We rent packing equipment to food and parcel firms for their busy months, and it comes back knocked, dusty and splashed.
We want a six-axis collaborative robot arm on a pedestal, with a vacuum gripper that opens cartons.

1. Task: take flat, glued blanks from a stack, open them and set them down. An open carton measures 600 x 380 x 305 mm and weighs up to 0.5 kg. Surfaces are 150 mm to 1.2 m high, 700 mm from the pedestal's centre.
2. Rating: 10 kg at the tool face, tool included, at 1300 mm reach, for two shifts. The two lowest joints turn at 120°/s, the others at 180°/s.
3. Every joint turns a full turn each way with hoses and cables attached.
4. Repeatability: 0.2 mm, as renters also fit their own tools.
5. Tool face to ISO 9409-1-50-4-M6, with an eight-pin M8 socket, 24 V and 0.6 A. The gripper comes off without tools or unplugging, and hangs in a stand.
6. People work beside it. The gripper may pinch a finger with 140 N at most (ISO/TS 15066). If power fails, the arm holds its load, sinks 75 mm at most at full reach, and keeps the carton.
7. Supplies: our cabinet gives 48 V, 16 A (32 A for 3 s) and RS-485 through a six-pole M23 plug. Typical draw is 350 W. Air is 6 bar in 8 mm hose.
8. Floor: four M20 anchors on a 380 mm square, within 500 x 500 mm.
9. Mass: arm 32 kg at most, for two people to lift; whole station 120 kg.
10. IP54. Our depot swaps a failed joint with hand tools.
11. 5,000 a year, mid-priced.
12. The maker has machining, sheet metal, welding, coating and electronics assembly, and suppliers for castings, mouldings, extrusions, rubber, springs, drives and pneumatics.

# The design

## What full stretch asks of each joint

The links are 612 mm and 572.3 mm, and the wrist adds 115.7 mm, so the tool axis stands 1300 mm from the shoulder.

- **Shoulder:** the load asks 10 × 9.81 × 1.30 = 128 N·m. The links, estimated at 12.7, 4.3 and 4.4 kg with centres at 0.35, 0.95 and 1.25 m, add 138 N·m. That makes about 265 N·m. The motor gives 3.6 × 101 × 0.8 = 291 N·m; the gear limits this to 281, with a 330 N·m peak.
- **Base:** no gravity load. Load and links make about 29 kg·m², and the rotor, shaft and wave generator, seen through the gear, about 9 more. So 281 N·m gives 7.4 rad/s² and full speed in 0.28 s.
- **Elbow:** about 110 N·m against 140 rated and 150 peak.
- **Wrists:** 10 kg centred 150 mm beyond the tool face stands 268 mm from the first wrist axis: 26 N·m, about 30 with the wrist's weight. They give 33 N·m, and 56 peak.

At 101 to 1 the motors run at 2,020 and 3,030 rpm. The rated torque asks about 15 kPa at each air gap, just under the 16 kPa expected of a closed, uncooled motor for long.

## Choices that set the layout

| Choice | Taken | Rejected, and why |
|---|---|---|
| Drives | A complete hollow module in each joint | Belts from motors in the base: a joint swap would mean threading and tensioning belts |
| Joint sizes | Three: 151, 120 and 90 mm across | One large size: gears and motors of three wrists would add 3 × (4.0 − 0.7) = 10 kg, and break the 32 kg limit |
| Upper arm | Tube 110 x 3 mm | The forearm's 85 x 2.5 mm tube: 2.6 times as flexible |
| Brake | Pin that catches a star on the motor shaft | Friction brake: its coil must pull off the whole clamping spring |
| Air line | Outside, in a conduit from the upper arm on | Through the joints: they would twist the hose by up to a full turn each way, and a leak would mean opening the lids |
| Jaw guide | Curved slot centred on the carton's fold | Hinge under the cup plate, 47 mm above the fold: it drags the panel 47 × √2 = 66 mm |
| Column | Pipe 280 x 6 mm | Pipe 168 x 6 mm: 330 N·m moves the tool 0.13 mm instead of 0.03 mm |

## Inside a joint

From the output come flange, strain wave gear with crossed roller bearing, grease shield, motor, rear bearing, brake, code disc, drive board and lid. A tube fixed in the output flange passes through the spinning shaft, carries the wires and brings the output angle back to the board. Its 18-bit reader resolves 2π × 1300 / 2¹⁸ = 0.03 mm at full reach.

The stator is bonded into the housing, which takes its heat. An aluminium plate under the transistors leads theirs into the housing wall.

## Stopping without a large magnet

A spring lifts the pin's collar into the path of the star. A small solenoid holds it down while there is power. The star is clamped between friction facings and slips under shock at about 455, 225 and 81 N·m at the three joint sizes, above their peaks of 330, 150 and 56.

Three arms let a joint turn 360 / 3 / 101 = 1.2° before it catches. The elbow's star has two, because its tips run fastest and the striking arm must stop the others; it turns 1.8°.

## Couplings and tubes that a depot can handle

One part carries hexagon screws. The next has keyholes, drops over the heads and is twisted home. A spanner tightens the screws through a gap that a rubber band then covers. On the large size, twelve M6 at 10 kN hold 0.15 × 12 × 10,000 × 0.0655 = 1,180 N·m by friction.

The arm tubes are bonded over 30 mm laps and clocked by pins. A shock of 455 N·m, as twist, shears the upper tube's 24 mm adhesive length by 1.1 MPa. As bending it puts about 19 MPa in the bored tube end, away from its pin slot.

## Opening the carton

Four cups of 42 N take one panel and two on the jaw take the next. A 16 x 50 mm air cylinder swings the jaw 90°. At 6 bar it would push with 121 N, and a finger 10 mm thick, caught in the jaw's slot 22° before the end of travel, would take 121 × 32.5 / 26 = 151 N. So the regulator is padlocked at 5 bar, which leaves 121 × 5 / 6 = 101 N at the rod and 101 × 32.5 / 26 = 126 N on the finger. The jaw's own weight, about 0.8 kg at 39 mm from the fold, adds 0.8 × 9.81 × 39 / 26 = 12 N: 138 N in all. At mid-stroke the cylinder then gives 101 N × 35.4 mm = 3.6 N·m. The jaw's outer corner, 45.6 mm from the fold, can pinch with 78 N. At the end of travel, 101 × 25 / 26 = 97 N acts at the slot. The weight adds about 8 N to each of these two.

With both outputs off, the jaw's valve shuts and the jaw stays put, while the ejector's normally open valve keeps the vacuum.

## Processes at 5,000 arms a year

| Pieces | Material | Process and what it asks |
|---|---|---|
| Housings, elbow, foot | Aluminium A380 | Die-cast with draft and cored bosses; seats, mating faces and holes machined |
| Output flanges, tube ends, tool flange | 6061-T6 | Turned, milled, anodised |
| Arm tubes | 6063-T6 | Extruded, sawn; ends bored for the laps |
| Motor shafts | 42CrMo4 | Turned from tube; bearing seats ground |
| Brake stars; clutch washers; pins | 42CrMo4, but maraging steel at the elbow; stainless 304; stainless 420 | Blanked, hardened (the elbow's aged), ground; blanked; turned, hardened, ground |
| Lids; gaskets; bands; slide rings | PP; foam; NBR; PTFE | Moulded; die-cut; moulded; turned |
| Heat and wire plates | 5052-H32 | Blanked; wire plates also folded |
| Gripper plates and bars | 6061-T6 | Laser-cut, milled or sawn |
| Pedestal | Steel S235 | Cut and welded; top faced afterwards |
| Boards | FR4 | Four layers, assembled |

Gears, frameless motors, bearings, encoder parts, solenoids, tool changer, cups, cylinder, valves and conduit fittings are bought.

## Wires inside, air outside

As far as the elbow, each 48 V pole has four AWG20 wires at 4 A each. Behind a 6 A fuse on the elbow board, one wire per pole serves the wrists. A slack turn under each lid takes up the twist. The shoulder at peak torque and full speed needs about 330 × 2.09 / 0.8 = 860 W at its motor shaft. The short-time supply of 1,536 W bears that, but not from base and shoulder at once, so the controller must limit the two together.

The air passes a filter regulator, padlocked at 5 bar, and a lockable, venting shut-off valve under the pedestal top. The changer's air ring stands still while the last joint turns, so the conduit is not wound up.

## Building and repairing it

Each joint is built and tested on the bench. The foot goes on the pedestal, and the arm is coupled upward from it. Wires are plugged in before the lids close. To swap a joint, the depot opens the lids, unplugs the bus, cuts its ties, slides the bands aside, takes off the slide rings and releases the couplings. A skirt on each lid passes a knock into the housing.

## Check against the brief

- **Task:** heights met; on a 1.2 m surface the tool axis still reaches 950 mm, and more on a 150 mm one, where 700 is asked. Opening the blanks is to be tested.
- **10 kg at 1300 mm:** not shown: 265 of 281 N·m leaves the shoulder 6 % on estimated masses, and the dress pack takes part of it. Its moment has to be worked out; if it takes all, the links must get lighter or the shoulder stronger. A 10 kg load centred well beyond the tool face must be lightened at full stretch. The bearings' tilting capacity is to be confirmed with the supplier. Heat and life over two shifts are to be tested.
- **Speeds:** met by the wrists, at 3,030 of 3,800 rpm. Base, shoulder and elbow, whose motors are rated at 2,050 and 3,050 rpm, have only about 1 % to spare, and at 16 A the wires to the elbow lose 0.5 V, as much again. Their speed isn't shown: it has to be worked out with that loss and tested at peak torque, and may ask for faster windings. Lowering at full stretch is slower (see power failure).
- **Full turn each way:** missed. The shoulder turns at most about 135° each way from upright, where the upper arm meets the pedestal's top. The elbow turns ±168°, where wrist 1 meets the shoulder. Does the buyer need these two full turns, which ask for wider offsets between the links, and more mass? Base and wrists have ±360° of travel, but the gripper must be kept clear of the arm, and near the ends hose and conduit bend tighter than their makers advise, so the full turn with the hose attached is missed there too. Their loops must be lengthened; by how much has to be worked out.
- **Repeatability:** to be tested.
- **Tool face, socket and gripper removal:** met, with four M6 on a 50 mm circle, eight pins with 24 V and 0.6 A, and a hand-lever changer that carries air and signals.
- **Gripper hanging:** missed. The gripper has a parking bar, but no stand to hang in. The stand's place, clear of the arm and its hose loops, and its hold on the bar have to be worked out.
- **Finger pinch:** not surely met by the gripper: at 5 bar a 10 mm finger in the jaw's slot takes 138 N, and the gauge's error can use up the last 2. The pinch has to be measured, and the pressure lowered if it passes 140 N. The depot padlocks the regulator's knob there and keeps the key, so that no renter can turn it up. Whether the jaw then opens every blank is to be tested. Contact force of the arm is to be tested; it is judged from motor current, without a force sensor.
- **Power failure:** holding is met on torque: the clutches bear 455, 225 and 81 N·m against loads of 265, 110 and 30. From rest, the catches allow 27 mm from the shoulder, 21 from the elbow and up to 5 from the wrists, 53 mm in all. But in falling 1.2° the shoulder gains up to 265 × 0.0207 = 5.5 J, and its clutch then slips by 5.5 / (455 − 265) = 0.029 rad, 38 mm more. The elbow's slips by 110 × 0.0311 / (225 − 110) = 0.030 rad, another 20 mm: at 111 mm, the 75 mm are missed. They are missed by far more if the arm is moving down at full speed: stopping its 83 J with 455 − 265 = 190 N·m lets the shoulder's clutch slip by up to 0.44 rad, about 570 mm. When power fails, each drive must short its motor, even with no supply left to switch its transistors, so that the arm sinks slowly onto its catches, and the controller must limit the lowering speed by load and reach to keep the whole drop within 75 mm. That limit has to be worked out, and costs cycle time. The slip is to be tested. So is the elbow's star: it bears an estimated 1,340 MPa, too near the 1,500 at which 42CrMo4 yields, and is therefore of maraging steel with about 1,900, a margin of 1.4. The carton stays held only while air lasts. In case the compressor stops too, the ejector needs an air tank behind a check valve; its size has to be worked out.
- **Supplies:** connections met, by a six-pole M23 socket and an 8 mm push-in elbow; 350 W to be tested.
- **Floor:** met, 450 mm square on the given anchors.
- **Mass:** met by the mass budget: arm 28.9 of 32 kg, station about 106 of 120 kg. The arm is to be weighed.
- **IP54:** to be tested.
- **Joint swap:** hand tools suffice; to be tried in the depot.
- **Price:** not costed; this has to be done from quotes for 5,000 a year.

## Open points

The model that follows doesn't have these yet:

- **Release waits for:** motor shorting, lowering limit, a power limit for base and shoulder, the ejector's air tank, the gripper's stand, longer hose loops, and the buyer's answer on the two turns, as wider offsets would change the housings' castings.

design.py (build123d, millimetres) builds the pieces and their assembly, and ends with product, the parts list, where each made piece names the folder of its shop programs. Its other words: bodies: what moves as one, the first standing still; joins: how the copies of a body hold; joints: a tree, each at 0 in the pose drawn; stops: copies that meet at the end of a range; loops: pins that close a linkage; couples: gears, screws, belts and cables; followers: pushed along until they touch; springs: their two ends; order: each copy with the way it comes from, and how far; show: about six seconds of the product at work; stands: false if it is held, hung or bolted down; mounted: what a wall, door or bench holds; yearly: how many are made in a year; spec: the ratings, loads, sizes and flows of such a product; drives: what moves each axis; tools: tool points with their payload; unit: two parts of one bought reducer or screw; harnesses: wires and cables with their ends, holds and runs, cut to length. Part 1 of 5:

FILE: design.py
"""Six-axis collaborative arm, 10 kg and 1300 mm, on a pedestal, with a vacuum gripper for cartons."""

import math
from types import SimpleNamespace

from build123d import *


# ---- Skeleton
SHOULDER_HEIGHT = 181  # mounting face to axis 2
UPPER_ARM = 612  # axis 2 to axis 3
FOREARM = 572.3  # axis 3 to axis 4
UPPER_OFFSET = 176  # axis 1 to the upper tube
WRIST_OFFSET = 163.9  # axis 1 to axis 5
WRIST_STEP = 115.7  # forearm to axis 5, and axis 4 to axis 6
TOOL_REACH = 92.2  # axis 5 to the tool face
POSE = dict(base=15, shoulder=46.3, elbow=-75.5, wrist1=22, wrist2=-90, wrist3=0)
TRAVEL = 360  # each way from zero
ELBOW_TRAVEL = 168  # its module, wires and controller allow 360 too, but here wrist 1 meets the shoulder
RATIO, EFFICIENCY = 101, 0.8  # flexspline held, circular spline driven

# ---- Threads and screws, by nominal diameter; all but the lids' screws go in with medium thread locker, air threads with sealant
G18 = 9.73  # G1/8
PITCH = {2: 0.4, 3: 0.5, 4: 0.7, 5: 0.8, 6: 1, 8: 1.25, G18: 0.907, 20: 1.5, 40: 1.5}
CORE = {3: 2.5, 4: 3.3, 5: 4.2, 6: 5, 8: 6.8, G18: 8.8, 20: 18.5}
CLEAR = {3: 3.4, 4: 4.5, 5: 5.5, 6: 6.6, 8: 8.5}
CAP_HEAD = {3: (5.5, 2.5), 4: (7, 3), 5: (8.5, 4), 6: (10, 5), 8: (13, 6)}  # ISO 4762: head, key
HEX_HEAD = {3: (5.5, 2, 6, 0.5), 4: (7, 2.8, 8, 0.8), 6: (10, 4, 11, 1.6)}  # flats, height, washer, its thickness
LEAD_IN = 0.5
TIGHT, BEARING_FIT, BOND = 0.03, 0.01, 0.02  # on the radius: press fit, bearing seat N7, retaining compound
STRETCH = 1.8  # a rubber band is moulded so much under the diameter of its seat; its tolerance is 0.7 (ISO 3302-1 M2)

# ---- What the three joint modules share
DRAFT, BOSS_DRAFT, PIN_DRAFT = (math.tan(math.radians(angle)) for angle in (1.3, 1, 0.7))
NOSE, RING_FOOT, RING_SEAT = 2.5, 1.8, 1.2  # seat of the slide ring, its sealing foot, and the band's seat over the nose
BAND_PLAY, LIP_BEND, LIP_T, LIP_SLIT = 0.3, 0.5, 0.9, 0.5  # the band's body stands clear of the shoulder, and only its lip is bent back
SPIGOT, SPIGOT_WALL, SPIGOT_PLAY = 7, 3, 0.1
ALIGN_AT, ALIGN_NOTCH = 4, 3.2  # radial screw behind the port's face, and its notch in the spigot
GEAR_SCREWS = 12
BEARING_W, TUBE_BEARING_W, BEARING_LIP = 7, 4, 1.5
WAVE_ROOM, WAVE_FREE, WAVE_W, WAVE_TURNS, WAVES = 3, 5.5, 3, 3, 5  # wave springs of the front bearing and of the brake's clutch
TUBE_FOOT, TUBE_PLAY, HUB_STEP = 5, 0.02, 0.5  # boss under the flange; sliding fit in the tube's bearing; shoulder of each encoder
SHIELD_T, SHIELD_RECESS, SEAL_W = 1.5, 1.6, 4
POST_ANGLES, POST_R = (60, 180, 300), 3.3
BRAKE_ANGLE, BRAKE_BOSS_R = 135, 5
LEDGE_ANGLES, LEDGE_W, SPOT_FACE = (240, 270), 7, 14  # wall bosses that carry the heat plate
HEAT_T, PAD_T, PAD_GAP, HEAT_SCREW_L, HEAT_SCREW_HEAD = 4, 1, 0.8, 10, 6.72
READER_ANGLE, READER_LPI = 180, 225  # lines an inch that the optical reader is made for
LEAD_Y = -7  # the motor leads leave the cup beside the port's axis
BOARD_T, PLATE_T, GASKET_T, GASKET_GAP, LID_WALL = 1.6, 1.5, 3, 2, 2.2
LID_BOSS_R = 5.6
LID_PAD_ANGLES, LID_PAD_SPAN, LID_PAD_H, LID_PAD_T = (143, 217), 44, 18, 0.9  # raised panels of the wrist lids
SKIRT_WALL, SKIRT_DROP, SKIRT_PLAY = 1.4, 2.5, 0.2  # the lid's bead, which overlaps the housing
NOTCH_W = 22  # wire way in the board's edge
SOCKET_ANGLES = {"port": 32, "tube": 208, "motor": -31}  # J1, J2 and J3 of a drive board
MOTOR_PEG, MOTOR_PEG_D = (4.8, 5.3), 1.8  # keying peg of the large board's Mega-Fit header
LOW_SPACER, MID_SPACER, STUD = 15, 12, 6
GUARD_W, GUARD_BEND, GUARD_SLOTS, BUS_Y = 18, 1.5, (-5.5, 0, 5.5), 3  # tongue of the wire plate between the wires and the star
TIE_SLOT, TIE_BAR, TIE_ANGLE = (5, 2), 4, 275
PIN_D, PIN_SHANK, PIN_COLLAR_D, PIN_COLLAR, PIN_NECK_D = 5, 16, 12, 2.5, 3
SPRING_D, SPRING_WIRE, SPRING_FITTED, SPRING_FREE = 4.4, 0.3, 9, 15
SOLENOID, PUSH_PIN, PUSH_HEAD, SOLENOID_LUGS = (11, 12, 20), 3.5, 0.5, ((-3.5, -4.5), (-3.5, 4.5), (3.5, -4.5), (3.5, 4.5))
POLE_Z, POLE_CONE, POLE_GAP, COIL_OHMS = 5, 60, 0.3, 18  # the solenoid's conical pole, and what stays of its air gap when closed
STAR_T, STAR_RING, STAR_PLAY = 1.8, 4, 0.1
STAR_FLANK, STAR_NECK, STAR_NOSE, STAR_TIP = 38, 5.2, 8, 2.6  # angle at which a flank leaves the ring; width, length and end of the arm's nose
WASHER_T, FACING_T, FACING_W, FACING_FRICTION, CLUTCH_FLAT = 1.2, 0.8, 3.5, 0.4, 0.8
RETAINER_T, RETAINER_W, RETAINER_GROOVE = 1, 3, (1.1, 0.5)  # groove: width, depth
DISC_HUB = 3
MAGNET_GAP, MAGNET_PLAY, HUB_SCREW_L, HUB_SCREW_Z, HUB_SCREW_ANGLE, HUB_SEAT = 1.6, 0.005, 4, 4, 160, 1.2


def module(**sizes):
    """One size of joint. z runs from the output face to the lid, x toward the side port; radii end in _r.
    preload, clutch: strip thickness and newtons of the two wave springs. bridges: first row and pitch. pad: x0, x1, y0, y1 under them.
    feeds: wires to a pole at J1 and J2. arms: of the brake star. brake_in: how far the boss stands inside the brake pin."""
    s = SimpleNamespace(**sizes)
    s.mouth = s.plate + s.gap  # the housing begins behind the spanner gap
    s.nose_r = s.r - 2.5
    s.seat = s.hub + s.gear_w  # of the gear
    s.stack_z = s.seat + 2.5 + s.winding
    s.floor = s.stack_z + s.stack + s.winding + 1.5  # of the motor cup
    s.cup_r = s.stator_r + s.wall
    s.star_z = s.floor + BEARING_W
    s.arms_z = s.star_z + WASHER_T + FACING_T
    s.clutch_z = s.arms_z + STAR_T + FACING_T + WASHER_T  # foot of its spring
    s.retainer_z = s.clutch_z + WAVE_ROOM
    s.slip = FACING_FRICTION * s.clutch[1] * (s.rear[1] + FACING_W) / 1000  # N m at the star: over the joint's peak, under what the gear bears for a moment
    s.guide_z = s.star_z - 2  # top of the brake pin's boss
    s.disc_z = s.retainer_z + RETAINER_T + 1
    s.shaft_end = s.disc_z + DISC_HUB
    s.post_z = s.shaft_end + 3 - LOW_SPACER
    s.board_z = s.post_z + LOW_SPACER
    s.board_top = s.board_z + BOARD_T
    s.ledge_z = s.board_z - PAD_GAP - HEAT_T
    s.ledge_r = s.r - s.wall - 6.2
    s.magnet_r = s.inner[1] / 2 - HUB_STEP
    s.plate_z = s.board_top + MID_SPACER
    s.lid_seat = s.plate_z + PLATE_T + s.top_spacer
    s.tube_end = s.board_top + 7.5
    s.rim_z = s.port_z + s.port_r + 2.5 - s.r * math.tan(math.radians(s.slant))  # on the axis
    s.boss_z = s.seat + s.gear_thread + 2 * PITCH[s.gear_m] + 4
    s.lead_z = s.stack_z + s.stack + s.lead_rise
    s.notch_x = s.brake_r - 1.5
    s.guard_x = s.notch_x + 1
    s.tie_z, s.tie_r = s.board_top + 5, s.plate_r - 7
    s.rated = min(s.gear_limit, math.floor(s.torque * RATIO * EFFICIENCY))  # the peak is the controller's limit
    return s


LARGE = module(
    name="Large", r=75.5, wall=3.5, port_z=90, port_x=UPPER_OFFSET - 90, port_r=74, top=163, slant=18, crown=9, lid_inset=14, blend=5,
    plate=5, gap=7.5, hub=16, hub_r=57, pilot_r=59, bolt_r=65.5, bolts=12, bolt_m=6, bolt_l=16, bolt_thread=11, keyhole=12.2, twist=10, align_l=16,
    frame=32, gear_r=71, gear_w=42, gear_bolt_r=66, gear_start=15, gear_m=5, gear_l=40, gear_thread=12, teeth_r=40.6, spline_r=55, spline_w=11,
    out_r=50, outs=12, out_l=20, out_sink=5.5, gear_grams=2900,
    stator_r=50, stack=29, winding=3.5, air_r=36, rotor_r=25, rim=3, lead_hole=10, lead_rise=3, motor_grams=(630, 130, 350), torque=3.6, rpm=2050,
    front=("6808", 40, 52), rear=("6808", 40, 52), inner=("6705", 25, 32), cam_r=23, bore_r=15, tube_r=14, way_r=10,
    seal_r=29, preload=(0.6, 245), clutch=(0.55, 260), bridges=(-35, 10), pad=(-15, 15, -59, -31), feeds=(4, 4), grommet=20, arms=3, brake_r=55, brake_in=0,
    post_r=61, board_r=68, socket_r=55, plate_r=42.5, amps=15.5, top_spacer=10, gear_limit=281, peak=330, speed=120)
MEDIUM = module(
    name="Medium", r=60, wall=3, port_z=71, port_x=70, port_r=58, top=137, slant=15, crown=5, lid_inset=11, blend=4,
    plate=3.5, gap=5.5, hub=13, hub_r=44.5, pilot_r=46, bolt_r=51, bolts=10, bolt_m=4, bolt_l=12, bolt_thread=9, keyhole=8.8, twist=11, align_l=12,
    frame=25, gear_r=55, gear_w=34, gear_bolt_r=51, gear_start=0, gear_m=4, gear_l=30, gear_thread=9.5, teeth_r=31.8, spline_r=42.5, spline_w=10,
    out_r=38.5, outs=12, out_l=16, out_sink=4.5, gear_grams=1300,
    stator_r=40, stack=23, winding=3, air_r=29, rotor_r=20, rim=2.5, lead_hole=8, lead_rise=2.5, motor_grams=(345, 65, 200), torque=1.75, rpm=3050,
    front=("6806", 30, 42), rear=("6807", 35, 47), inner=("6704", 20, 27), cam_r=18, bore_r=12, tube_r=11, way_r=8,
    seal_r=23.5, preload=(0.4, 145), clutch=(0.4, 145), bridges=(-27, 8), pad=(-15, 15, -47, -28), feeds=(4, 1), grommet=14, arms=2, brake_r=45.5, brake_in=0,
    post_r=48, board_r=54, socket_r=42, plate_r=33, amps=11, top_spacer=8, gear_limit=140, peak=150, speed=180)
SMALL = module(
    name="Small", r=45, wall=3, port_z=61.7, port_x=WRIST_STEP - 61.7, port_r=44, top=120, slant=14.5, crown=0, lid_inset=8, blend=3,
    plate=3, gap=4.5, hub=11, hub_r=32, pilot_r=35, bolt_r=39, bolts=8, bolt_m=3, bolt_l=10, bolt_thread=8, keyhole=6.8, twist=14, align_l=10,
    frame=17, gear_r=40, gear_w=26.5, gear_bolt_r=37, gear_start=0, gear_m=3, gear_l=25, gear_thread=7.5, teeth_r=21.6, spline_r=30, spline_w=6.5,
    out_r=27, outs=8, out_l=12, out_sink=4, gear_grams=570,
    stator_r=25, stack=14, winding=4, air_r=17.5, rotor_r=13, rim=1.6, lead_hole=7, lead_rise=3, motor_grams=(69, 43, 49), torque=0.42, rpm=3800,
    front=("6804", 20, 32), rear=("6805", 25, 37), inner=("6702", 15, 21), cam_r=12, bore_r=8.5, tube_r=8, way_r=6,
    seal_r=17, preload=(0.25, 90), clutch=(0.23, 70), bridges=(-17.5, 6.5), pad=(-9, 9, -32, -23), feeds=(1, 1), grommet=14, arms=3, brake_r=32.5, brake_in=1.1,
    post_r=34, board_r=40, socket_r=31, plate_r=24.5, amps=4.4, top_spacer=10, gear_limit=51, peak=56, speed=180)

# ---- Tubes and elbow
UPPER_R, UPPER_WALL, FORE_R, FORE_WALL = 55, 3, 42.5, 2.5
ROOT_CONE, HEAD_CONE, WRIST_CONE = 34, 24, 13  # coupling face to the tube's end
SOCKET, LAP_WALL, GLUE, CROSS_PIN, CROSS_PIN_AT = 30, 4, 0.15, 4, 12  # bonded and pinned laps
TUBE_SKIM, PILOT_L, PILOT_PLAY = 0.3, 4, 0.04  # each tube's end is bored, and centred by a land at the lap's shoulder
CROSS_SLOT = (5.5, 4.1)  # the pin is tight in the fitting alone, and clocks the tube by this slot, which the adhesive fills
ELBOW_DROP = UPPER_OFFSET - MEDIUM.port_z - (WRIST_OFFSET - WRIST_STEP)  # its face to the forearm's axis
ELBOW_END, ELBOW_END_R, ELBOW_WALL, ELBOW_EASE = 62, 50, 3.5, 3  # the ease opens the inside of the bend
ELBOW_ROOM_R, ELBOW_WAY_R, ELBOW_WAY_L = 53.5, 36, 56  # its two slides: through the coupling, and through the spigot
ELBOW_POCKET_R, ELBOW_POCKET_W, ELBOW_POCKET_DEPTH = 44.2, (5.6, 3.6), 27  # a groove cores out the shoulder, under the collar
COLLAR, COLLAR_BAND = 22, 7
UPPER_TUBE = UPPER_ARM - LARGE.port_x - ROOT_CONE - MEDIUM.port_x - HEAD_CONE
FORE_TUBE = FOREARM - ELBOW_END - SMALL.port_x - WRIST_CONE

# ---- Foot and pedestal
FOOT_R, FOOT_H, FOOT_SKIRT, FOOT_RING = 95, SHOULDER_HEIGHT - LARGE.port_z, 16, 8
FOOT_BOLT_R, FOOT_LUG, FOOT_POCKET_R, FOOT_PIN = 85, 12, 9, 8
FOOT_WALL, FOOT_BOSS, FOOT_BOSS_R, FOOT_PIN_BOSS_R, FOOT_PIN_CORE = 4, 17, 5.5, 6.5, 36
FOOT_PIN_PLAY, FOOT_PIN_DEPTH, FOOT_SLOT = 0.02, 9, (10, 8.04)  # one pin stands in a round hole, the other in a slot that points at it
INLET_Z, INLET_FLAT, INLET_ANGLE, INLET_SEAT_D, INLET_WALL, INLET_RIM = 34, 84, 90, 30, 7, 3  # socket for the controller's cable
PEDESTAL_H = 700
TOP_R, TOP_T, COLUMN_R, COLUMN_WALL = 180, 24, 140, 6
SOLE, SOLE_T, SOLE_CORNER, ANCHORS, ANCHOR_D, SOLE_DOWEL = 450, 20, 30, 380, 22, 8  # floor plate, anchored and then dowelled
EDGE_BREAK = 0.5  # round both plates and the anchor holes
REGULATOR_ANGLE, REGULATOR_R = 216, 168
REGULATOR_BODY, REGULATOR_PORT_Z, KNOB_R, KNOB_H, BOWL_R, BOWL_H, GAUGE_R = (40, 38, 42), -66, 16, 38, 16, 26, 13
REGULATOR_SCREWS, REGULATOR_BRACKET = [(-15, -28), (-15, 28)], (16, 72, 2.5)
NIPPLE_L, SHUT_OFF, SHUT_OFF_DROP, INLET_LEAN = 20, (26, 26, 44), 10, 50  # the valve hangs beside the regulator, on a nipple
CLIP_BASE, CLIP_W, CLIP_LIFT = 16, 10, 5  # self-adhesive hose clips

# ---- Tool flange: ISO 9409-1-50-4-M6
TOOL_T = TOOL_REACH - SMALL.port_z
TOOL_BOSS_R, TOOL_BOSS, TOOL_BOLT_R, TOOL_RECESS_R, TOOL_RECESS, TOOL_PIN, TOOL_THREAD = 31.5, 6.5, 25, 15.75, 6, 6, 8.5
TOOL_ROOM, TOOL_LEDGE, TOOL_LEDGE_R, TOOL_BOARD_R, TOOL_SCREW_R = 17.5, 16, 23, 31, 27
TOOL_SCREW_ANGLES, TOOL_BOARD_GAP = (0, 180), 1
TOOL_TIE_Y, TOOL_HEADER = -13, (15, -3)  # on the tool board: the tie of the bus, and its socket J1
TOOL_PEG, TOOL_PEG_D = (1.25, -3.665), 1.7  # the two pegs of that Nano-Fit header
TOOL_PINS = {"AI2": "white", "AI3": "brown", "DI9": "green", "DI8": "yellow", "+24V": "grey", "DO9": "pink", "DO8": "blue", "GND": "red"}
TOOL_SOCKET_Z, TOOL_FLAT, TOOL_FLAT_W = -12, 41, 14

# ---- Gripper; z = 0 is the tool face, and the cups point down
BRACKET_T, BRACKET_ROOT, BRACKET_SCREWS = 6, (-50, 12), [(-59, -8), (-59, 8)]
CONDUIT_X, CONDUIT_HOLE_R, GLAND_THREAD = -100, 20, 18
CHANGER_R, MASTER_R, MASTER_T, MASTER_SEAT, MATE_T, MATE_NECK = 42, 40, 38, 13, 10, 9
LOCK_R, LOCK_L, LEVER_ANGLES, LEVER_T, LEVER_Z = 14, 6, (255, 325), 4, (-35, -23)
LEAD_POST_ANGLE, LEAD_POST_R, LEAD_POST_W, LEAD_POST_H = 24, (47, 55), 10, 18  # the master's lead leaves behind the tool flange
RING_BORE_R, RING_Z, RING_PLAY, LUG_END, LUG_W, LUG_T = 34, (-20, -3), 0.3, 68, 28, 10  # the changer's air ring, which stands still with the conduit
STAY_ANGLE, STAY_R, STAY_D, STAY_W, STAY_Z, STAY_STRAP = 100, 75, 8, 16, (41, 55), (4, 0.8)  # its torque stay, behind the wrist
MODULE_ANGLE, MODULE_T, MODULE_W, MODULE_Z, MODULE_SCREWS = 222, 26, 44, (-36, -3), (20, 32)  # its inlet module, over the plate's outlet module
MATE_PILOT, MATE_PLAY, MATE_PIN_L, MATE_SINK = 2, 0.04, 12, 6  # the changer's plate is centred and clocked in the cup plate
MATE_RECESS = MATE_PILOT + 0.2
MATE_PORTS = {"valves": (100, 35, 7), "sensor": (0, 35, 7)}  # angle, reach and diameter of its leads' outlets
CUP_PLATE_Z = -(MASTER_T + MATE_T + MATE_NECK)
GRIP_X, GRIP_L, GRIP_FRONT, GRIP_T = -50, 160, -78, 16  # cup plate: middle, length, edge over the jaw, thickness
GRIP_BACK, GRIP_SKIN, POCKET_R = 70, 3, 7
GRIP_POCKETS = ((-112, -28, -62, -6), (-88, -28, -2, 18))  # x0, x1, y0, y1: they lighten the plate from below
JAW_TOP, JAW_END, JAW_T, JAW_CUP_Z, JAW_CUP_PITCH = -92, -216, 15, -190, 72
JAW_WINDOWS = ((-58, -26, -167, -116), (-18, 18, -179, -145), (26, 58, -167, -116))  # they lighten the jaw behind its cover
COVER_T, COVER_PLAY, PLUG_HOLE, FRONT_PLATE_H, FRONT_SCREW_PITCH = 3, 0.5, 15, 25, 56
PARKING_BAR = (70, 12, 5)  # the gripper is to hang by it while it is off the arm, in a stand that is still to be worked out
COVER_ROWS = ((30, -99), (17, -135), (20, -208))  # its screws: to each side, height
CUP_PITCH_X, CUP_ROWS, AIRWAY, AIRWAY_D, CROSSWAY_D, PORT_THREAD = 100, (8, 52), 5, 8.5, 8, 6
BELLOWS_H, FLAT_CUP_H = 47, 18  # under vacuum
CREASE_Y, CREASE_Z = GRIP_FRONT + JAW_T + FLAT_CUP_H, CUP_PLATE_Z - GRIP_T - BELLOWS_H  # the carton's fold, about which the jaw swings
JAW_SWING, TRACK_R, TRACK_PLAY, TRACK_RIM, ROLLER_ANGLES = 90, 26, 0.15, 4, (117, 153)  # curved slot about the fold
SIDE_T, SIDE_W, SIDE_GAP, SIDE_SCREWS = 8, 24, 1, 14  # the jaw's side plates
CHEEK_T, CHEEK_SCREWS, CHEEK_LIFT, CHEEK_BACK = 6, (-64, -24), 4, 36  # it covers the jaw's end from just over the carton
ROLLER_D, ROLLER_W, ROLLER_HEAD, THRUST_D, THRUST_T = 10, 6, 7.5, 14, 0.8
EJECTOR_Y, EJECTOR_BODY, EJECTOR_NOSE, EJECTOR_PORT_Z, FLOW_VALVE_Y = 28, (24, 66, 16), -48, 10, -56
FLOW_VALVE_TURN, JAW_ELBOW_TURN = 30, -5  # swivelled back, so that the jaw's hose rolls in a wide loop
SENSOR, SENSOR_AT, SENSOR_SCREWS = (20, 10, 11), (55, -210), (-6, 6)  # on the jaw's back
STROKE, BARREL_L, BARREL_R, BARREL_EYE, BARREL_PORTS, ROD_OUT, ROD_THREAD = 50, 110, 10, 11.8, (-6, -96), 22, 16  # ISO 6432, bore 16
LINK_PIN, CLEVIS_L, CLEVIS_W, ROD_NUT, EYE_H, EYE_POCKET = 6, 24, 12, 3, 12, 48  # ISO 8140
TAIL_W, TAIL_H, TAIL_Y, TAIL_SPACER, TAIL_SCREWS, HOSE_HOLE = 10, 30, (22, 148), 9, (30, 63), 18
TAIL_WINDOW, TAIL_WINDOW_Y = (36, 18), 95  # it lightens the bar
VALVE, VALVE_AT, VALVE_PORTS, VALVE_STUB, VALVE_SCREWS = (10, 80, 18), (124, -79), (-12, 0, 12), 4, (-6, 6)  # supply, front, rear
CARTON, CARTON_X, CARTON_T = (600, 380, 305), 10, 3

# ---- Dress pack: one hose, held on every link that it passes, with a loop for each joint's travel; those of base and wrists are still too short near its ends. Wrist 3 turns inside the changer's air ring.
HOSE_D, CONDUIT_BORE, CONDUIT_R = 6, 28, 18.7
HOLDER_R, HOLDER_W, HOLDER_OFF = 28, 30, 58  # the conduit's axis stands this far off the upper tube
OUTRIGGER, OUTRIGGER_W, OUTRIGGER_NECK = (54, -110), 22, (16, 42)  # on the forearm its eyes stand aside, clear of the wrists and the folded arm
CLAMP_BOLT_ANGLE, LATCH_ANGLE, UPPER_HOLDER_TILT = 205, -70, 34
FORE_EYES = ((5, -52, 0), (30, 62, -70))  # how each is set: tilt from the tube, sway beside it, angle of the latch
GLAND_RISE, GLAND_REACH, GLAND_SOCKET, GLAND_ANGLE, GLAND_TURN = 31, 37, 14, 55, 80  # the angled fitting opens toward the back
UPPER_CLAMPS, FORE_CLAMPS = (138, 501), (104, 484)  # along the link
COLUMN_CLIPS = ((212, 442), (140, 490), (70, 560), (0, 630))  # angle, height
DROP_CLIP, BASE_CLIP = (-45, 600), (-150, 30)  # on the column and on the base joint
# Each loop: its free length
OUTLET_LOOP = 215, [[-92, -144, 530], [-78, -146, 490], [-80, -140, 450], [-92, -124, 428], [-108, -102, 430]]
BASE_LOOP = 900, [[110, -110, 500], [135, -130, 420], [195, -150, 410], [215, -150, 530], [190, -140, 670], [120, -105, 750]]
SHOULDER_LOOP = 680, [[70, -55, 910], [150, -30, 955], [230, 25, 920], [235, 90, 835], [180, 160, 785], [110, 205, 805]]
ELBOW_LOOP = 1200, [(-190, 30, 135), (-245, 130, 170), (-270, 230, 225), (-225, 310, 300), (-115, 320, 335),
                    (-20, 260, 290), (25, 195, 205), (40, 135, 100), (55, 80, -5)]
FORE_BOW = 440, [(180, 46, -175), (290, 39, -185), (400, 39, -155)]
WRIST_LOOP = 1350, [(515, 105, 10), (520, 170, 130), (525, 240, 245), (560, 305, 355), (645, 325, 455),
                    (750, 255, 495), (785, 135, 450), (780, 40, 355), (765, -45, 250)]
MAINS_LOOP = 345, [[-205, -98, 560], [-212, -72, 528], [-178, -5, 490], [-136, 60, 440]]
DRAIN_LOOP = 335, [[-170, -90, 552], [-184, -56, 528], [-162, 20, 490], [-118, 86, 440]]
FLOOR_CLIPS, FLOOR_CLIP_HEIGHTS, FLOOR_END = {"mains": 148, "drain": 138}, (350, 120), (260, 26)  # both go down behind the column

UP = (Align.CENTER, Align.CENTER, Align.MIN)
DOWN = (Align.CENTER, Align.CENTER, Align.MAX)


# ---- Features that many pieces have
def polar(r, angle):
    return r * math.cos(math.radians(angle)), r * math.sin(math.radians(angle))


def circle_of(r, count, start=0.0):
    return [polar(r, start + 360 * k / count) for k in range(count)]


def profile(points, plane=Plane.XZ):
    """A closed outline; on XZ it is the half section (r, z) of a turned piece."""
    return plane * Face(Wire.make_polygon([(u, v, 0) for u, v in points]))


def band(r0, r1, z0, z1):
    return profile([(r0, z0), (r1, z0), (r1, z1), (r0, z1)])


def turned(points):
    with BuildPart() as piece:
        revolve(profile(points), Axis.Z)
    return piece.part


def ring(r0, r1, z0, z1):
    return turned([(r0, z0), (r1, z0), (r1, z1), (r0, z1)])


def drilled(places, d, depth):
    """Holes down the z axis of each place."""
    add([place * Pos(0, 0, -depth) * Solid.make_cylinder(d / 2, depth) for place in places], mode=Mode.SUBTRACT)


def tapped(places, m, depth):
    drilled(places, m, depth)
    drilled(places, CORE[m], depth + 2 * PITCH[m])


def on_top(points, z):
    return [Pos(x, y, z) for x, y in points]


def from_below(points, z):
    return [Pos(x, y, z) * Rot(180, 0, 0) for x, y in points]


def radial(r, angle, z):
    """A place on a cylinder, with its z axis pointing outward."""
    return Rot(0, 0, angle) * Pos(r, 0, z) * Rot(0, 90, 0)


def bolt_angles(s):
    return [(k + 0.5) * 360 / s.bolts for k in range(s.bolts)]


def bolt_points(s):
    return [polar(s.bolt_r, a) for a in bolt_angles(s)]


def gear_points(s):
    return circle_of(s.gear_bolt_r, GEAR_SCREWS, s.gear_start)


def out_points(s):
    return circle_of(s.out_r, s.outs)


def post_points(s):
    return [polar(s.post_r, a) for a in POST_ANGLES]


def ledge_points(s, inward=0.0):
    return [polar(s.ledge_r - inward, a) for a in LEDGE_ANGLES]


def spot_faces(s):
    """On the two ledges and on the brake pin's boss."""
    return [*on_top(ledge_points(s, 1.4), s.ledge_z), Pos(*polar(s.brake_r - s.brake_in, BRAKE_ANGLE), s.guide_z)]


def port_of(s):
    """The face of a housing's side port: z points out of it, x to the alignment screw."""
    return Location(Plane((s.port_x, 0, s.port_z), x_dir=(0, 0, 1), z_dir=(1, 0, 0)))


def rim_of(s, lift=0.0):
    """The slanted plane on which the lid sits."""
    return Pos(0, 0, s.rim_z) * Rot(0, -s.slant, 0) * Pos(0, 0, lift)


def machine_port(s, port):
    """The tapped half of a coupling: pilot H7 with its lead-in, ring of threads, thread of the alignment screw."""
    pilot = [(0, 0), (s.pilot_r + LEAD_IN, 0), (s.pilot_r, -LEAD_IN), (s.pilot_r, -SPIGOT - 0.5), (0, -SPIGOT - 0.5)]
    add(port * turned(pilot), mode=Mode.SUBTRACT)
    tapped([port * p for p in on_top(bolt_points(s), 0)], s.bolt_m, s.bolt_thread)
    drilled([port * radial(s.port_r + 2, 0, -ALIGN_AT)], 3, s.port_r - s.pilot_r + 3)


def coupling_rim(s):
    """Half section of the keyhole half of a coupling, from inside its spigot to the spanner gap."""
    r = s.pilot_r - SPIGOT_PLAY / 2
    return [(s.pilot_r - SPIGOT_WALL, 0), (s.pilot_r - SPIGOT_WALL, -SPIGOT), (r - LEAD_IN, -SPIGOT), (r, LEAD_IN - SPIGOT), (r, 0),
            (s.port_r, 0), (s.port_r, s.plate), (s.hub_r, s.plate)]


def cut_keyholes(s):
    """The screw heads drop through the eyes, and a twist brings the slots under them."""
    with BuildSketch() as keyholes:
        for angle in bolt_angles(s):
            SlotArc(Edge.make_circle(s.bolt_r, start_angle=angle, end_angle=angle + s.twist), CLEAR[s.bolt_m])
            with Locations(polar(s.bolt_r, angle + s.twist)):
                Circle(s.keyhole / 2)
    extrude(keyholes.sketch, s.plate, dir=(0, 0, 1), mode=Mode.SUBTRACT)
    with Locations((s.pilot_r - SPIGOT_WALL / 2, 0, -2)):
        Box(SPIGOT_WALL + 2, ALIGN_NOTCH, SPIGOT, align=DOWN, mode=Mode.SUBTRACT)


# ---- Joint housing: a die casting with three slides
def housing_skin(s, stock=0.0):
    """Barrel and port with their blend, cut off at the lid's slanted rim."""
    with BuildPart() as skin:
        with Locations((0, 0, -20)):
            Cylinder(s.r, s.top + 40, align=UP, rotation=(0, 0, 180))
        with Locations(port_of(s) * Pos(0, 0, stock)):
            Cylinder(s.port_r, s.port_x + stock, align=DOWN)
        fillet(skin.edges().filter_by(GeomType.BSPLINE), s.blend)
        split(bisect_by=Plane(rim_of(s)), keep=Keep.BOTTOM)
        split(bisect_by=Plane.XY.offset(s.mouth + NOSE), keep=Keep.TOP)
        with Locations((0, 0, s.mouth - stock)):
            Cylinder(s.nose_r + stock, NOSE + stock, align=UP, rotation=(0, 0, 180))
    return skin.part


def gear_core(s, stock=0.4):
    """Room for gear, stator and rear bearing, as cast."""
    steps = [(s.gear_r - stock, s.mouth - 2, s.seat - stock), (s.stator_r - stock - 0.05, s.seat - stock, s.stack_z + s.stack - stock),
             (s.stator_r - 0.9 - (s.stack + s.winding + 2.5) * DRAFT, s.stack_z + s.stack - stock, s.floor - stock),
             (s.rear[2] / 2 - stock, s.floor - stock, s.star_z - stock), (s.rear[2] / 2 - 1.5, s.star_z - stock, s.star_z + BEARING_LIP)]
    wall = [p for r, z0, z1 in steps for p in ((r, z0), (r - (z1 - z0) * DRAFT, z1))]
    with BuildPart() as core:
        revolve(profile([(0, s.mouth - 2), *wall, (0, s.star_z + BEARING_LIP)]), Axis.Z)
        add([p * core_pin(CORE[s.gear_m] - 0.1, s.gear_thread - 0.5) for p in from_below(gear_points(s), s.seat)])
        under_spring = s.guide_z - PIN_SHANK - SPRING_FITTED - 3 - s.seat
        add(from_below([polar(s.brake_r - s.brake_in, BRAKE_ANGLE)], s.seat)[0] * core_pin(5.5, under_spring))
    return core.part


def drafted_post(r, height):
    """A boss that hangs down from z = 0."""
    return Pos(0, 0, -height) * Solid.make_cone(r + height * BOSS_DRAFT, r, height)


def core_pin(d, depth):
    """Cores a boss, down from z = 0."""
    return Pos(0, 0, -depth) * Solid.make_cone(d / 2 - depth * PIN_DRAFT, d / 2 + 1.5 * PIN_DRAFT, depth + 1.5)


def lid_core(s, stock=0.4):
    """Room round the motor cup, as cast, with ribs, screw bosses, three posts webbed to the cup, two ledges and the brake pin's boss."""
    web, top, roof, neck = s.seat + s.wall + 1, s.top + 15, s.floor + s.wall, s.rear[2] / 2 + s.wall
    outer = s.r - s.wall + 0.3
    with BuildPart() as core:
        revolve(profile([(0, top), (0, s.star_z + BEARING_LIP), (neck, s.star_z + BEARING_LIP), (neck + 0.3, roof), (s.cup_r - 1.5, roof), (s.cup_r, roof - 1.5),
                         (s.cup_r + (roof - web) * DRAFT, web), (outer - (s.rim_z - web) * DRAFT, web), (outer + (top - s.rim_z) * DRAFT, top)]), Axis.Z)
        if s is LARGE:  # flutes thin the wall where the port's bosses run into it
            add([p * Solid.make_cone(8, 9.2, top - web - 1) for p in on_top([polar(s.r - 11, a) for a in (-58, 58)], web + 1)])
        tall = s.boss_z - web + 1
        rib = profile([(-1.2, s.boss_z - 1), (1.2, s.boss_z - 1), (1.8, web - 1), (-1.8, web - 1)], Plane.YZ.offset(s.cup_r - 1))
        rib = Solid.extrude(rib, (s.gear_bolt_r - s.cup_r + 1, 0, 0))
        add([Rot(0, 0, s.gear_start + 360 * k / GEAR_SCREWS) * rib for k in range(GEAR_SCREWS)], mode=Mode.SUBTRACT)
        add([p * drafted_post(s.gear_m + 1.2, tall) for p in on_top(circle_of(s.gear_bolt_r + 1.2, GEAR_SCREWS, s.gear_start), s.boss_z)], mode=Mode.SUBTRACT)
        tall = s.post_z + stock - web + 1
        add([p * drafted_post(POST_R, tall) for p in on_top(post_points(s), s.post_z + stock)], mode=Mode.SUBTRACT)
        half = 2.8 if s is MEDIUM else 1.2  # its posts stand so near the cup that the stay fills the gap
        foot = half + (roof - web) * BOSS_DRAFT
        stay = profile([(-half, roof - 2), (half, roof - 2), (foot, web - 1), (-foot, web - 1)], Plane.YZ.offset(s.cup_r - 1))
        add([Rot(0, 0, a) * Solid.extrude(stay, (s.post_r - s.cup_r + 1, 0, 0)) for a in POST_ANGLES], mode=Mode.SUBTRACT)
        for angle in LEDGE_ANGLES:
            with BuildSketch(Plane(Rot(0, 0, angle) * Pos(s.ledge_r + 6, 0, s.ledge_z + stock))):
                SlotCenterToCenter(12, LEDGE_W)
            extrude(amount=web - 1 - s.ledge_z - stock, taper=-1, mode=Mode.SUBTRACT)
        add(Pos(*polar(s.brake_r - s.brake_in, BRAKE_ANGLE), s.guide_z + stock) * drafted_post(BRAKE_BOSS_R, tall), mode=Mode.SUBTRACT)
        add(Pos(*polar(s.brake_r, BRAKE_ANGLE), s.guide_z) * core_pin(PIN_D - 0.6, PIN_SHANK + SPRING_FITTED - 2))
    return core.part


def port_core(s, stock=0.4):
    """Room in the side port, as cast, with the coupling's bosses and the window for the wires."""
    inner = s.port_r - s.wall
    deep = s.port_x - math.sqrt(s.r ** 2 - (inner - 3) ** 2)
    low, high = s.boss_z + 1.5, s.port_z + 0.65 * s.pilot_r
    with BuildPart() as core:
        add(port_of(s) * Pos(0, 0, -deep) * Solid.make_cone(inner - (deep + 2) * DRAFT, inner, deep + 2))
        for angle, m in [(0, 3), *((a, s.bolt_m) for a in bolt_angles(s))]:
            with BuildSketch(Plane(port_of(s) * Rot(0, 0, angle) * Pos(0, 0, 3))):
                with Locations((s.pilot_r - stock + 12, 0)):
                    SlotOverall(24, m + 2.6)
            extrude(amount=-deep - 4, taper=-0.7, mode=Mode.SUBTRACT)
        Cylinder(s.r - 0.2, s.top, align=UP, rotation=(0, 0, 180), mode=Mode.SUBTRACT)
        with BuildSketch(Plane.YZ.offset(s.r + 2)):
            with Locations((0, (low + high) / 2)):
                RectangleRounded(NOTCH_W + 8, high - low, 6)
        extrude(amount=-12, taper=3)
        for x, y in bolt_points(s) if s is LARGE else ():
            to_barrel = s.port_x - math.sqrt(s.r ** 2 - y ** 2)
            add(port_of(s) * Pos(x, y, 0) * core_pin(CORE[s.bolt_m] - 0.1, min(to_barrel, 24)))
    return core.part


def housing_casting(s, stock=0.4):
    with BuildPart() as casting:
        add(housing_skin(s, stock))
        for core in (gear_core, lid_core, port_core):
            add(core(s, stock), mode=Mode.SUBTRACT)
    return casting.part


def housing_bores(s):
    """Radius and floor of each machined step: gear H7, shield, stator, end winding, bearing with its glue gap."""
    return [(s.gear_r + 0.03, s.seat), (s.spline_r + 1.2, s.seat + SHIELD_RECESS), (s.stator_r, s.stack_z + s.stack),
            (s.stator_r - 0.8, s.floor), (s.rear[2] / 2 + BOND, s.star_z)]


def seat_mouths(s):
    """Radius and height at which the stator and the rear bearing enter their seats."""
    steps = housing_bores(s)
    return [(steps[k][0], steps[k - 1][1]) for k in (2, 4)]


def housing(s):
    with BuildPart() as piece:
        add(housing_casting(s))
        split(bisect_by=Plane.YZ.offset(s.port_x), keep=Keep.BOTTOM)
        revolve(profile([(0, 0), (s.r, 0), (s.r, s.mouth + NOSE), (s.nose_r, s.mouth + NOSE), (s.nose_r, s.mouth),
                         (s.gear_r + LEAD_IN, s.mouth), (s.gear_r - 1, s.mouth + LEAD_IN + 1), (0, s.mouth + LEAD_IN + 1)]), Axis.Z, mode=Mode.SUBTRACT)
        for r, z in housing_bores(s):
            Cylinder(r, z, align=UP, mode=Mode.SUBTRACT)
        for r, z in seat_mouths(s):
            revolve(profile([(0, z), (r + LEAD_IN, z), (r - 1, z + LEAD_IN + 1), (0, z + LEAD_IN + 1)]), Axis.Z, mode=Mode.SUBTRACT)
        tapped(from_below(gear_points(s), s.seat), s.gear_m, s.gear_thread)
        machine_port(s, port_of(s))
        drilled([Pos(s.cup_r + 3, LEAD_Y, s.lead_z) * Rot(0, 90, 0)], s.lead_hole, s.wall + 7)
        drilled(on_top(post_points(s), s.post_z + 1), 10, 1)
        drilled([p * Pos(0, 0, 1) for p in spot_faces(s)], SPOT_FACE, 1)
        tapped(on_top(ledge_points(s), s.ledge_z), 3, STUD + 1.5)
        tapped(on_top(post_points(s), s.post_z), 3, STUD + 1.5)
        guide = on_top([polar(s.brake_r, BRAKE_ANGLE)], s.guide_z)
        drilled(guide, PIN_D, PIN_SHANK + 2)
        drilled(guide, PIN_D - 0.2, PIN_SHANK + SPRING_FITTED)
    return piece.part


# ---- Lid, gasket and the rings that close a coupling
LID_ROWS = ((0, 0), (0.14, 0.06), (0.42, 0.2), (0.7, 0.36), (0.87, 0.53), (0.965, 0.76), (1, 1))  # share of the height, share of the inset


def lid_dome(s, wall=0.0):
    """From the slanted rim to the flatter crown; with a wall, the room under it."""
    start = s.rim_z + GASKET_GAP / math.cos(math.radians(s.slant)) - (0.5 if wall else 0)
    sections = []
    for rise, inset in LID_ROWS:
        lean = math.atan((1 - rise) * math.tan(math.radians(s.slant)) + rise * math.tan(math.radians(s.crown)))
        r = s.r + 0.2 - inset * s.lid_inset - wall * (1 - 0.6 * inset ** 2)
        place = Pos(0, 0, start + rise * (s.top - wall - start)) * Rot(0, -math.degrees(lean), 0)
        sections.append(place * Wire([Edge.make_ellipse(r / math.cos(lean) + 0.001, r)]))
    return Solid.make_loft(sections)


def rim_loft(s, rows):
    """Through rows of (height over the slanted rim, distance outside the barrel)."""
    stretch = 1 / math.cos(math.radians(s.slant))
    return Solid.make_loft([Pos(0, 0, lift * stretch) * rim_of(s) * Wire([Edge.make_ellipse((s.r + out) * stretch, s.r + out)]) for lift, out in rows], ruled=True)


def lid_bead(s):
    """Its skirt overlaps the barrel, so that a knock on the lid goes into the housing and not into the encoders' posts."""
    out = SKIRT_PLAY + SKIRT_WALL
    return rim_loft(s, [(-SKIRT_DROP, out + 0.1), (GASKET_GAP + 1, out - 0.05), (GASKET_GAP + 3, -1.5)])


def lid_pad(s, angle):
    wedge = profile([(0, 0), *(polar(2 * s.r, angle + k * LID_PAD_SPAN / 2) for k in (-1, 1))], Plane.XY)
    below = Solid.extrude(wedge, (0, 0, s.top)).split(Plane(rim_of(s, LID_PAD_H)), Keep.BOTTOM)
    return (lid_dome(s, -LID_PAD_T) & below).solid()


def lid_outside(s):
    """The wrist lids have two raised panels on their tall side."""
    pads = [lid_pad(s, angle) for angle in LID_PAD_ANGLES if s is SMALL]
    return lid_dome(s).fuse(lid_bead(s), *pads)


def lid_rooms(s):
    """Under the dome, inside the skirt, and where the skirt is left out over the port's blend."""
    gap = profile([(-s.r / 2, 0), (s.r / 2, 0), (s.r / 2 + 8, -8), (-s.r / 2 - 8, -8)], Plane.YZ.offset(s.r / 2))
    return [lid_dome(s, LID_WALL).cut(*lid_bosses(s)), rim_loft(s, [(-SKIRT_DROP - 1, SKIRT_PLAY + 0.07), (GASKET_GAP, SKIRT_PLAY - 0.05)]),
            rim_of(s, GASKET_GAP) * Solid.extrude(gap, (s.r, 0, 0))]


def lid_bosses(s):
    tall = s.top + 8 - s.lid_seat
    return [p * Solid.make_cone(LID_BOSS_R, LID_BOSS_R + tall * DRAFT, tall) for p in on_top(post_points(s), s.lid_seat)]


def lid_feet(s):
    """On the large lid's high side, two bosses reach down past the rim."""
    return [boss.split(Plane(rim_of(s, GASKET_GAP + 1)), Keep.BOTTOM) for boss in lid_bosses(s)[::2]] if s is LARGE else []


def lid_wells(s):
    floor = s.lid_seat + 2
    well = turned([(0, s.lid_seat), (CLEAR[3] / 2, s.lid_seat), (CLEAR[3] / 2, floor), (3.7, floor), (4, s.top + 8), (0, s.top + 8)])
    return [p * well for p in on_top(post_points(s), 0)]


def lid(s):
    with BuildPart() as piece:
        add(lid_outside(s))
        for room in lid_rooms(s):
            add(room, mode=Mode.SUBTRACT)
        for foot in lid_feet(s):
            add(foot)
        add(lid_wells(s), mode=Mode.SUBTRACT)
    return piece.part


def lid_gasket(s):
    stretch = 1 / math.cos(math.radians(s.slant))
    with BuildPart() as piece:
        with BuildSketch():
            Ellipse((s.r - 0.1) * stretch, s.r - 0.1)
            Ellipse((s.r - 3.1) * stretch, s.r - 3.1, mode=Mode.SUBTRACT)
        extrude(amount=GASKET_T)
    return piece.part


def slide_ring_section(s):
    z0, z1, z2, lip, bore = s.plate, s.plate + RING_FOOT, s.mouth + NOSE - 0.5, s.port_r - 1.4, s.nose_r + 0.1
    step = [] if s is SMALL else [(bore, z1), (lip, z1)]
    return [(lip, z0), (s.r - 0.3, z0), (s.r - 0.3, z1), (s.nose_r + RING_SEAT, z1), (s.nose_r + RING_SEAT, z2), (bore, z2), *step]


def slide_ring(s):
    # It floats on the nose, and the band's lip presses it on the flange. One slanted knife cut lets it open; the cut has no width and is left out
    return turned(slide_ring_section(s))


def band_section(seat_r, r1, z0, z1, lip=False):
    """As moulded, before it is stretched on its seat. The lip bends, so that the shoulder doesn't squeeze the stretch out of the band."""
    r0 = seat_r - STRETCH / 2
    edge = [(r1, z1 - 0.6), (r1 - 0.4, z1), (r0, z1)]
    if lip:
        root, tip, hinge = z1 - BAND_PLAY, z1 + LIP_BEND, r1 - LIP_T
        edge = [(r1, root), (r0, tip), (r0, tip - LIP_T), (hinge, root - LIP_T), (hinge, root - LIP_T - LIP_SLIT), (r0, root - LIP_T - LIP_SLIT - 0.3)]
    return [(r0, z0), (r1 - 0.4, z0), (r1, z0 + 0.6), *edge]


def sealing_band(s):
    return turned(band_section(s.nose_r + RING_SEAT, s.r + 0.3, s.plate + RING_FOOT, s.mouth + NOSE, lip=True))


# ---- Output side
def flange_section(s):
    seat, tube_r, bearing_r = s.hub - BEARING_W - WAVE_ROOM, s.inner[1] / 2, s.front[2] / 2 + 0.025
    return [(tube_r, -TUBE_FOOT), (s.front[2] / 2 + 3, -TUBE_FOOT), (s.front[2] / 2 + 3, 0), *coupling_rim(s), (s.hub_r, s.hub + 2), (s.spline_r + 0.4, s.hub + 2),
            (s.spline_r + 0.01, s.hub + 1.6), (s.spline_r + 0.01, s.hub), (bearing_r + LEAD_IN, s.hub), (bearing_r, s.hub - LEAD_IN), (bearing_r, seat),
            (tube_r + 0.3, seat), (tube_r, seat - 0.3)]


def output_flange(s):
    with BuildPart() as piece:
        revolve(profile(flange_section(s)), Axis.Z)
        cut_keyholes(s)
        drilled(from_below(out_points(s), 0), CLEAR[s.gear_m], s.hub)
        drilled(from_below(out_points(s), 0), CAP_HEAD[s.gear_m][0] + 0.5, s.out_sink)
    return piece.part

def output_tube_section(s):
    r, front, rear = s.inner[1] / 2, s.hub - BEARING_W - WAVE_ROOM, s.shaft_end - TUBE_BEARING_W - 0.6
    tight = r + TIGHT  # pressed into the flange
    free, step, foot = r - TUBE_PLAY, s.board_top + MAGNET_GAP, -TUBE_FOOT  # it floats in its bearing
    return [(s.way_r + LEAD_IN, foot), (tight - 0.3, foot), (tight, foot + LEAD_IN), (tight, front), (s.tube_r, front), (s.tube_r, rear), (free, rear),
            (free, step - LEAD_IN), (free - 0.1, step), (s.magnet_r, step), (s.magnet_r, s.tube_end - LEAD_IN), (s.magnet_r - 0.3, s.tube_end),
            (s.way_r + 0.3, s.tube_end), (s.way_r, s.tube_end - LEAD_IN), (s.way_r, foot + LEAD_IN)]


def hub_seat_of(s):
    return radial(s.magnet_r, HUB_SCREW_ANGLE, s.board_top + MAGNET_GAP + HUB_SCREW_Z)


def output_tube(s):
    """Brings the output angle back to the board, and keeps the wires off the spinning shaft."""
    with BuildPart() as piece:
        revolve(profile(output_tube_section(s)), Axis.Z)
        drilled([hub_seat_of(s) * Pos(0, 0, 1)], HUB_SEAT, 4)
    return piece.part


def cam_end(s):
    return s.hub + s.spline_w + 3


def shaft_section(s):
    """The outside, from the front end to the rear."""
    z0, front, rear, rotor = s.hub - BEARING_W, s.front[1] / 2, s.rear[1] / 2, s.rotor_r - 0.02
    collar = s.stack_z + s.stack + 2
    return [(front - LEAD_IN, z0), (front, z0 + LEAD_IN), (front, s.hub), (s.cam_r - LEAD_IN, s.hub), (s.cam_r, s.hub + LEAD_IN), (s.cam_r, cam_end(s)),
            (rotor - LEAD_IN, cam_end(s)), (rotor, cam_end(s) + 1.5), (rotor, collar), (s.rotor_r + 1.5, collar), (s.rotor_r + 1.5, s.floor - 1),
            (rear + 1.3, s.floor - 1), (rear + 1.3, s.floor), (rear, s.floor), (rear, s.disc_z), (rear - HUB_STEP, s.disc_z),
            (rear - HUB_STEP, s.shaft_end - 0.3), (rear - HUB_STEP - 0.3, s.shaft_end)]


def motor_shaft(s):
    seat, rear, bore = s.shaft_end - TUBE_BEARING_W, s.rear[1] / 2, (s.inner[2] - BEARING_FIT) / 2
    with BuildPart() as piece:
        revolve(profile([*shaft_section(s), (bore + 0.3, s.shaft_end), (bore, s.shaft_end - 0.3), (bore, seat),
                         (bore - 0.7, seat), (bore - 0.7, seat - 1), (s.bore_r, seat - 1), (s.bore_r, s.hub - BEARING_W)]), Axis.Z)
        width, depth = RETAINER_GROOVE
        revolve(band(rear - depth, rear + 1, s.retainer_z + RETAINER_T - width, s.retainer_z + RETAINER_T), Axis.Z, mode=Mode.SUBTRACT)
        with Locations((rear - CLUTCH_FLAT + 2, 0, s.star_z)):  # flat that drives the clutch washers
            Box(4, 2 * rear, s.shaft_end - s.star_z, align=UP, mode=Mode.SUBTRACT)
        with Locations((s.cam_r + 1, 0, s.hub)):  # flat that drives the wave generator
            Box(4, 2 * s.cam_r, cam_end(s) - s.hub, align=UP, mode=Mode.SUBTRACT)
    return piece.part


def shield_section(s):
    """z = 0 lies on the floor of its recess, and the hub reaches into the flexspline."""
    rim, hub, front = s.spline_r + 1.2 - 0.03, s.seal_r + 2.5, -SHIELD_T - SEAL_W - LEAD_IN
    return [(hub, front), (hub, -SHIELD_T), (rim, -SHIELD_T), (rim, -0.3), (rim - 0.3, 0), (s.rotor_r + 1, 0), (s.rotor_r + 1, -SHIELD_T),
            (s.seal_r, -SHIELD_T), (s.seal_r, front + LEAD_IN), (s.seal_r + 0.3, front)]


def grease_shield(s):
    """Bedded in sealant; with the shaft seal it shuts the gear's grease off from motor, brake and code disc."""
    return turned(shield_section(s))


def shaft_seal(s):
    r0, r1 = s.rotor_r - 0.02, s.seal_r + 0.05
    return turned([(r1, 0), (r1, -SEAL_W), (r1 - 1, -SEAL_W), (r1 - 1, -1), (r0 + 1.6, -1), (r0 + 0.8, -3.5), (r0, -3), (r0 + 0.8, 0)])


# ---- Strain wave gear with its crossed roller bearing, bought
def race_of(s):
    """Radius and height of the rollers' circle, and half the diagonal of a roller."""
    return s.spline_r - 0.5, (s.hub + s.spline_w + s.seat) / 2 + 1, s.gear_m


def circular_spline(s):
    r, z, v = race_of(s)
    top = s.hub + s.spline_w
    with BuildPart() as piece:
        revolve(profile([(s.teeth_r + 0.1, s.hub), (s.spline_r - 0.3, s.hub), (s.spline_r, s.hub + 0.3), (s.spline_r, top), (r - 0.2, top), (r - 0.2, z - v + 0.2),
                         (r - v, z), (r - 0.2, z + v - 0.2), (r - 0.2, s.seat - 3.5), (s.teeth_r + 1.5, s.seat - 3.5), (s.teeth_r + 1.5, top), (s.teeth_r + 0.1, top)]), Axis.Z)
        drilled(from_below(out_points(s), s.hub), s.gear_m, 2.2 * s.gear_m)
    return piece.part


def main_bearing_ring(s):
    r, z, v = race_of(s)
    front = s.hub + s.spline_w + 1
    with BuildPart() as piece:
        revolve(profile([(r + 3, front), (s.gear_r, front), (s.gear_r, s.seat - 3), (r + 0.2, s.seat - 3), (r + 0.2, z + v - 0.2), (r + v, z),
                         (r + 0.2, z - v + 0.2), (r + 0.2, front + 3), (r + 3, front + 3)]), Axis.Z)
        drilled(on_top(gear_points(s), s.seat), s.gear_m + 0.5, s.gear_w)
    return piece.part


def crossed_rollers(s):
    r, z, v = race_of(s)
    return turned([(r - v + 0.06, z), (r + 0.03, z - v + 0.03), (r + v, z), (r + 0.03, z + v - 0.03)])


def lip_seal(s):
    r, z = race_of(s)[0], s.hub + s.spline_w + 1
    return turned([(r + 3, z), (r + 3, z + 3), (r + 2, z + 3), (r + 2, z + 1), (r + 1.2, z + 1), (r + 0.4, z + 2.6), (r - 0.2, z + 2.2), (r + 0.6, z)])


def flexspline(s):
    with BuildPart() as piece:
        revolve(profile([(s.teeth_r - 0.5, s.hub + 0.8), (s.teeth_r, s.hub + 0.8), (s.teeth_r, s.seat - 1.5), (s.spline_r - 2, s.seat - 1.5), (s.spline_r - 2, s.seat - 3),
                         (s.gear_r, s.seat - 3), (s.gear_r, s.seat - LEAD_IN), (s.gear_r - LEAD_IN, s.seat), (s.spline_r - 2, s.seat), (s.spline_r - 2, s.seat - 1),
                         (s.teeth_r - 0.5, s.seat - 1)]), Axis.Z)
        drilled(on_top(gear_points(s), s.seat), s.gear_m + 0.5, 3)
    return piece.part


def wave_generator(s):
    """The cam in its thin ball bearing; drawn round"""
    outer, z0, z1, ball = s.teeth_r - 0.56, s.hub + 0.8, s.hub + s.spline_w + 0.5, s.frame / 9
    with BuildPart() as piece:
        revolve(profile([(s.cam_r + BOND, s.hub + 0.3), (s.cam_r + 1.5, s.hub + 0.3), (s.cam_r + 1.5, z0), (outer - 0.6 - 2 * ball, z0), (outer - 0.6 - 2 * ball, z1),
                         (s.cam_r + 3, z1), (s.cam_r + 3, cam_end(s)), (s.cam_r + BOND, cam_end(s))]), Axis.Z)
        with BuildSketch(Plane.XY.offset(z0)):
            Circle(s.cam_r + 1)
            split(bisect_by=Plane.YZ.offset(s.cam_r - 0.98))
        extrude(amount=cam_end(s) - z0)
        with Locations(*on_top(circle_of(outer - 0.8 - ball, 15), (z0 + z1) / 2)):
            Sphere(ball)
        revolve(band(outer - 1, outer, z0, z1), Axis.Z)
    return piece.part


# ---- Frameless motor and ball bearings, bought
def stator(s):
    with BuildPart() as piece:
        with BuildSketch(Plane.XY.offset(s.stack_z)):
            Circle(s.stator_r - 0.03)  # its glue gap
            Circle(s.air_r, mode=Mode.SUBTRACT)
            with PolarLocations(s.air_r, 18):
                Rectangle(2.4, 1.2, mode=Mode.SUBTRACT)
        extrude(amount=s.stack)
    return piece.part


def windings(s):
    r0, r1, edge = s.air_r + 1.3, s.stator_r - s.rim, 0.3 * s.winding
    with BuildPart() as piece:
        for z, way in ((s.stack_z, -1), (s.stack_z + s.stack, 1)):
            end = z + way * s.winding
            revolve(profile([(r0, z), (r1, z), (r1, end - way * edge), (r1 - edge, end), (r0 + edge, end), (r0, end - way * edge)]), Axis.Z)
    return piece.part


def rotor(s):
    with BuildPart() as piece:
        with BuildSketch(Plane.XY.offset(s.stack_z - 2)):
            Circle(s.air_r - 0.6)
            Circle(s.rotor_r, mode=Mode.SUBTRACT)
            with PolarLocations(s.air_r - 0.6, 20):  # between the magnets
                Rectangle(4, 0.5, mode=Mode.SUBTRACT)
        extrude(amount=s.stack + 4)
    return piece.part


def bearing_inner(size, width):
    _, bore, outside = size
    return ring(bore / 2, bore / 2 + 0.16 * (outside - bore), 0, width)


def bearing_outer(size, width):
    """Outer ring with the balls and seals, which stand back from its faces."""
    _, bore, outside = size
    r0, r1, r = bore / 2 + 0.16 * (outside - bore) + 0.05, outside / 2 - 0.14 * (outside - bore), outside / 2
    return turned([(r0, 0.3), (r1, 0.3), (r1, 0), (r - 0.2, 0), (r, 0.2), (r, width - 0.2), (r - 0.2, width), (r1, width), (r1, width - 0.3), (r0, width - 0.3)])


# ---- Brake, drawn released: the solenoid holds the pin's collar under the star. Without power the spring lifts it between the arms.
def star_outline(s):
    """Each flank is one long arc out of the ring, so that arm and ring spring evenly when the pin falls in at full speed.
    The arm that strikes has to stop the others too: the elbow's star, whose tips run fastest, has only two."""
    tip, hub = s.brake_r - PIN_NECK_D / 2 - 0.8, s.rear[1] / 2 + STAR_RING
    with BuildSketch() as arm:
        with BuildLine():
            for side in (-1, 1):
                root, neck = polar(hub, side * STAR_FLANK), (tip - STAR_NOSE, side * STAR_NECK / 2)
                Line((0, 0), root)
                TangentArc(root, neck, tangent=polar(1, side * (STAR_FLANK - 90)))
                Line(neck, (tip, side * STAR_TIP / 2))
            Line((tip, -STAR_TIP / 2), (tip, STAR_TIP / 2))
        make_face()
        fillet(arm.vertices().group_by(Axis.X)[-1], 1)
    with BuildSketch() as star:
        Circle(hub)
        with PolarLocations(0, s.arms):
            add(arm.sketch)
        Circle(s.rear[1] / 2 + STAR_PLAY, mode=Mode.SUBTRACT)
    return star.sketch


def brake_star(s):
    with BuildPart() as piece:
        extrude(star_outline(s), STAR_T)
    return piece.part


def friction_ring(s):
    return ring(s.rear[1] / 2 + STAR_PLAY, s.rear[1] / 2 + FACING_W, 0, FACING_T)


def clutch_washer(s):
    """Keyed on the shaft's flat. Two of them, each with a bonded facing, grip the star under the wave spring."""
    bore = s.rear[1] / 2 + 0.05
    with BuildPart() as piece:
        Cylinder(s.rear[1] / 2 + FACING_W, WASHER_T, align=UP)
        with BuildSketch():
            Circle(bore)
            split(bisect_by=Plane.YZ.offset(bore - CLUTCH_FLAT), keep=Keep.BOTTOM)
        extrude(amount=WASHER_T, mode=Mode.SUBTRACT)
    return piece.part


def clutch_spring(s):
    return wave_spring(s.rear[1] / 2 + 0.3, s.clutch[0])


def retaining_ring(s):
    bore = s.rear[1] / 2 - RETAINER_GROOVE[1]
    with BuildPart() as piece:
        revolve(band(bore, bore + RETAINER_W, 0, RETAINER_T), Axis.Z)
        with Locations((bore, 0, 0)):  # its gap stands over the shaft's flat
            Box(4 * RETAINER_W, 3, RETAINER_T, align=UP, mode=Mode.SUBTRACT)
    return piece.part
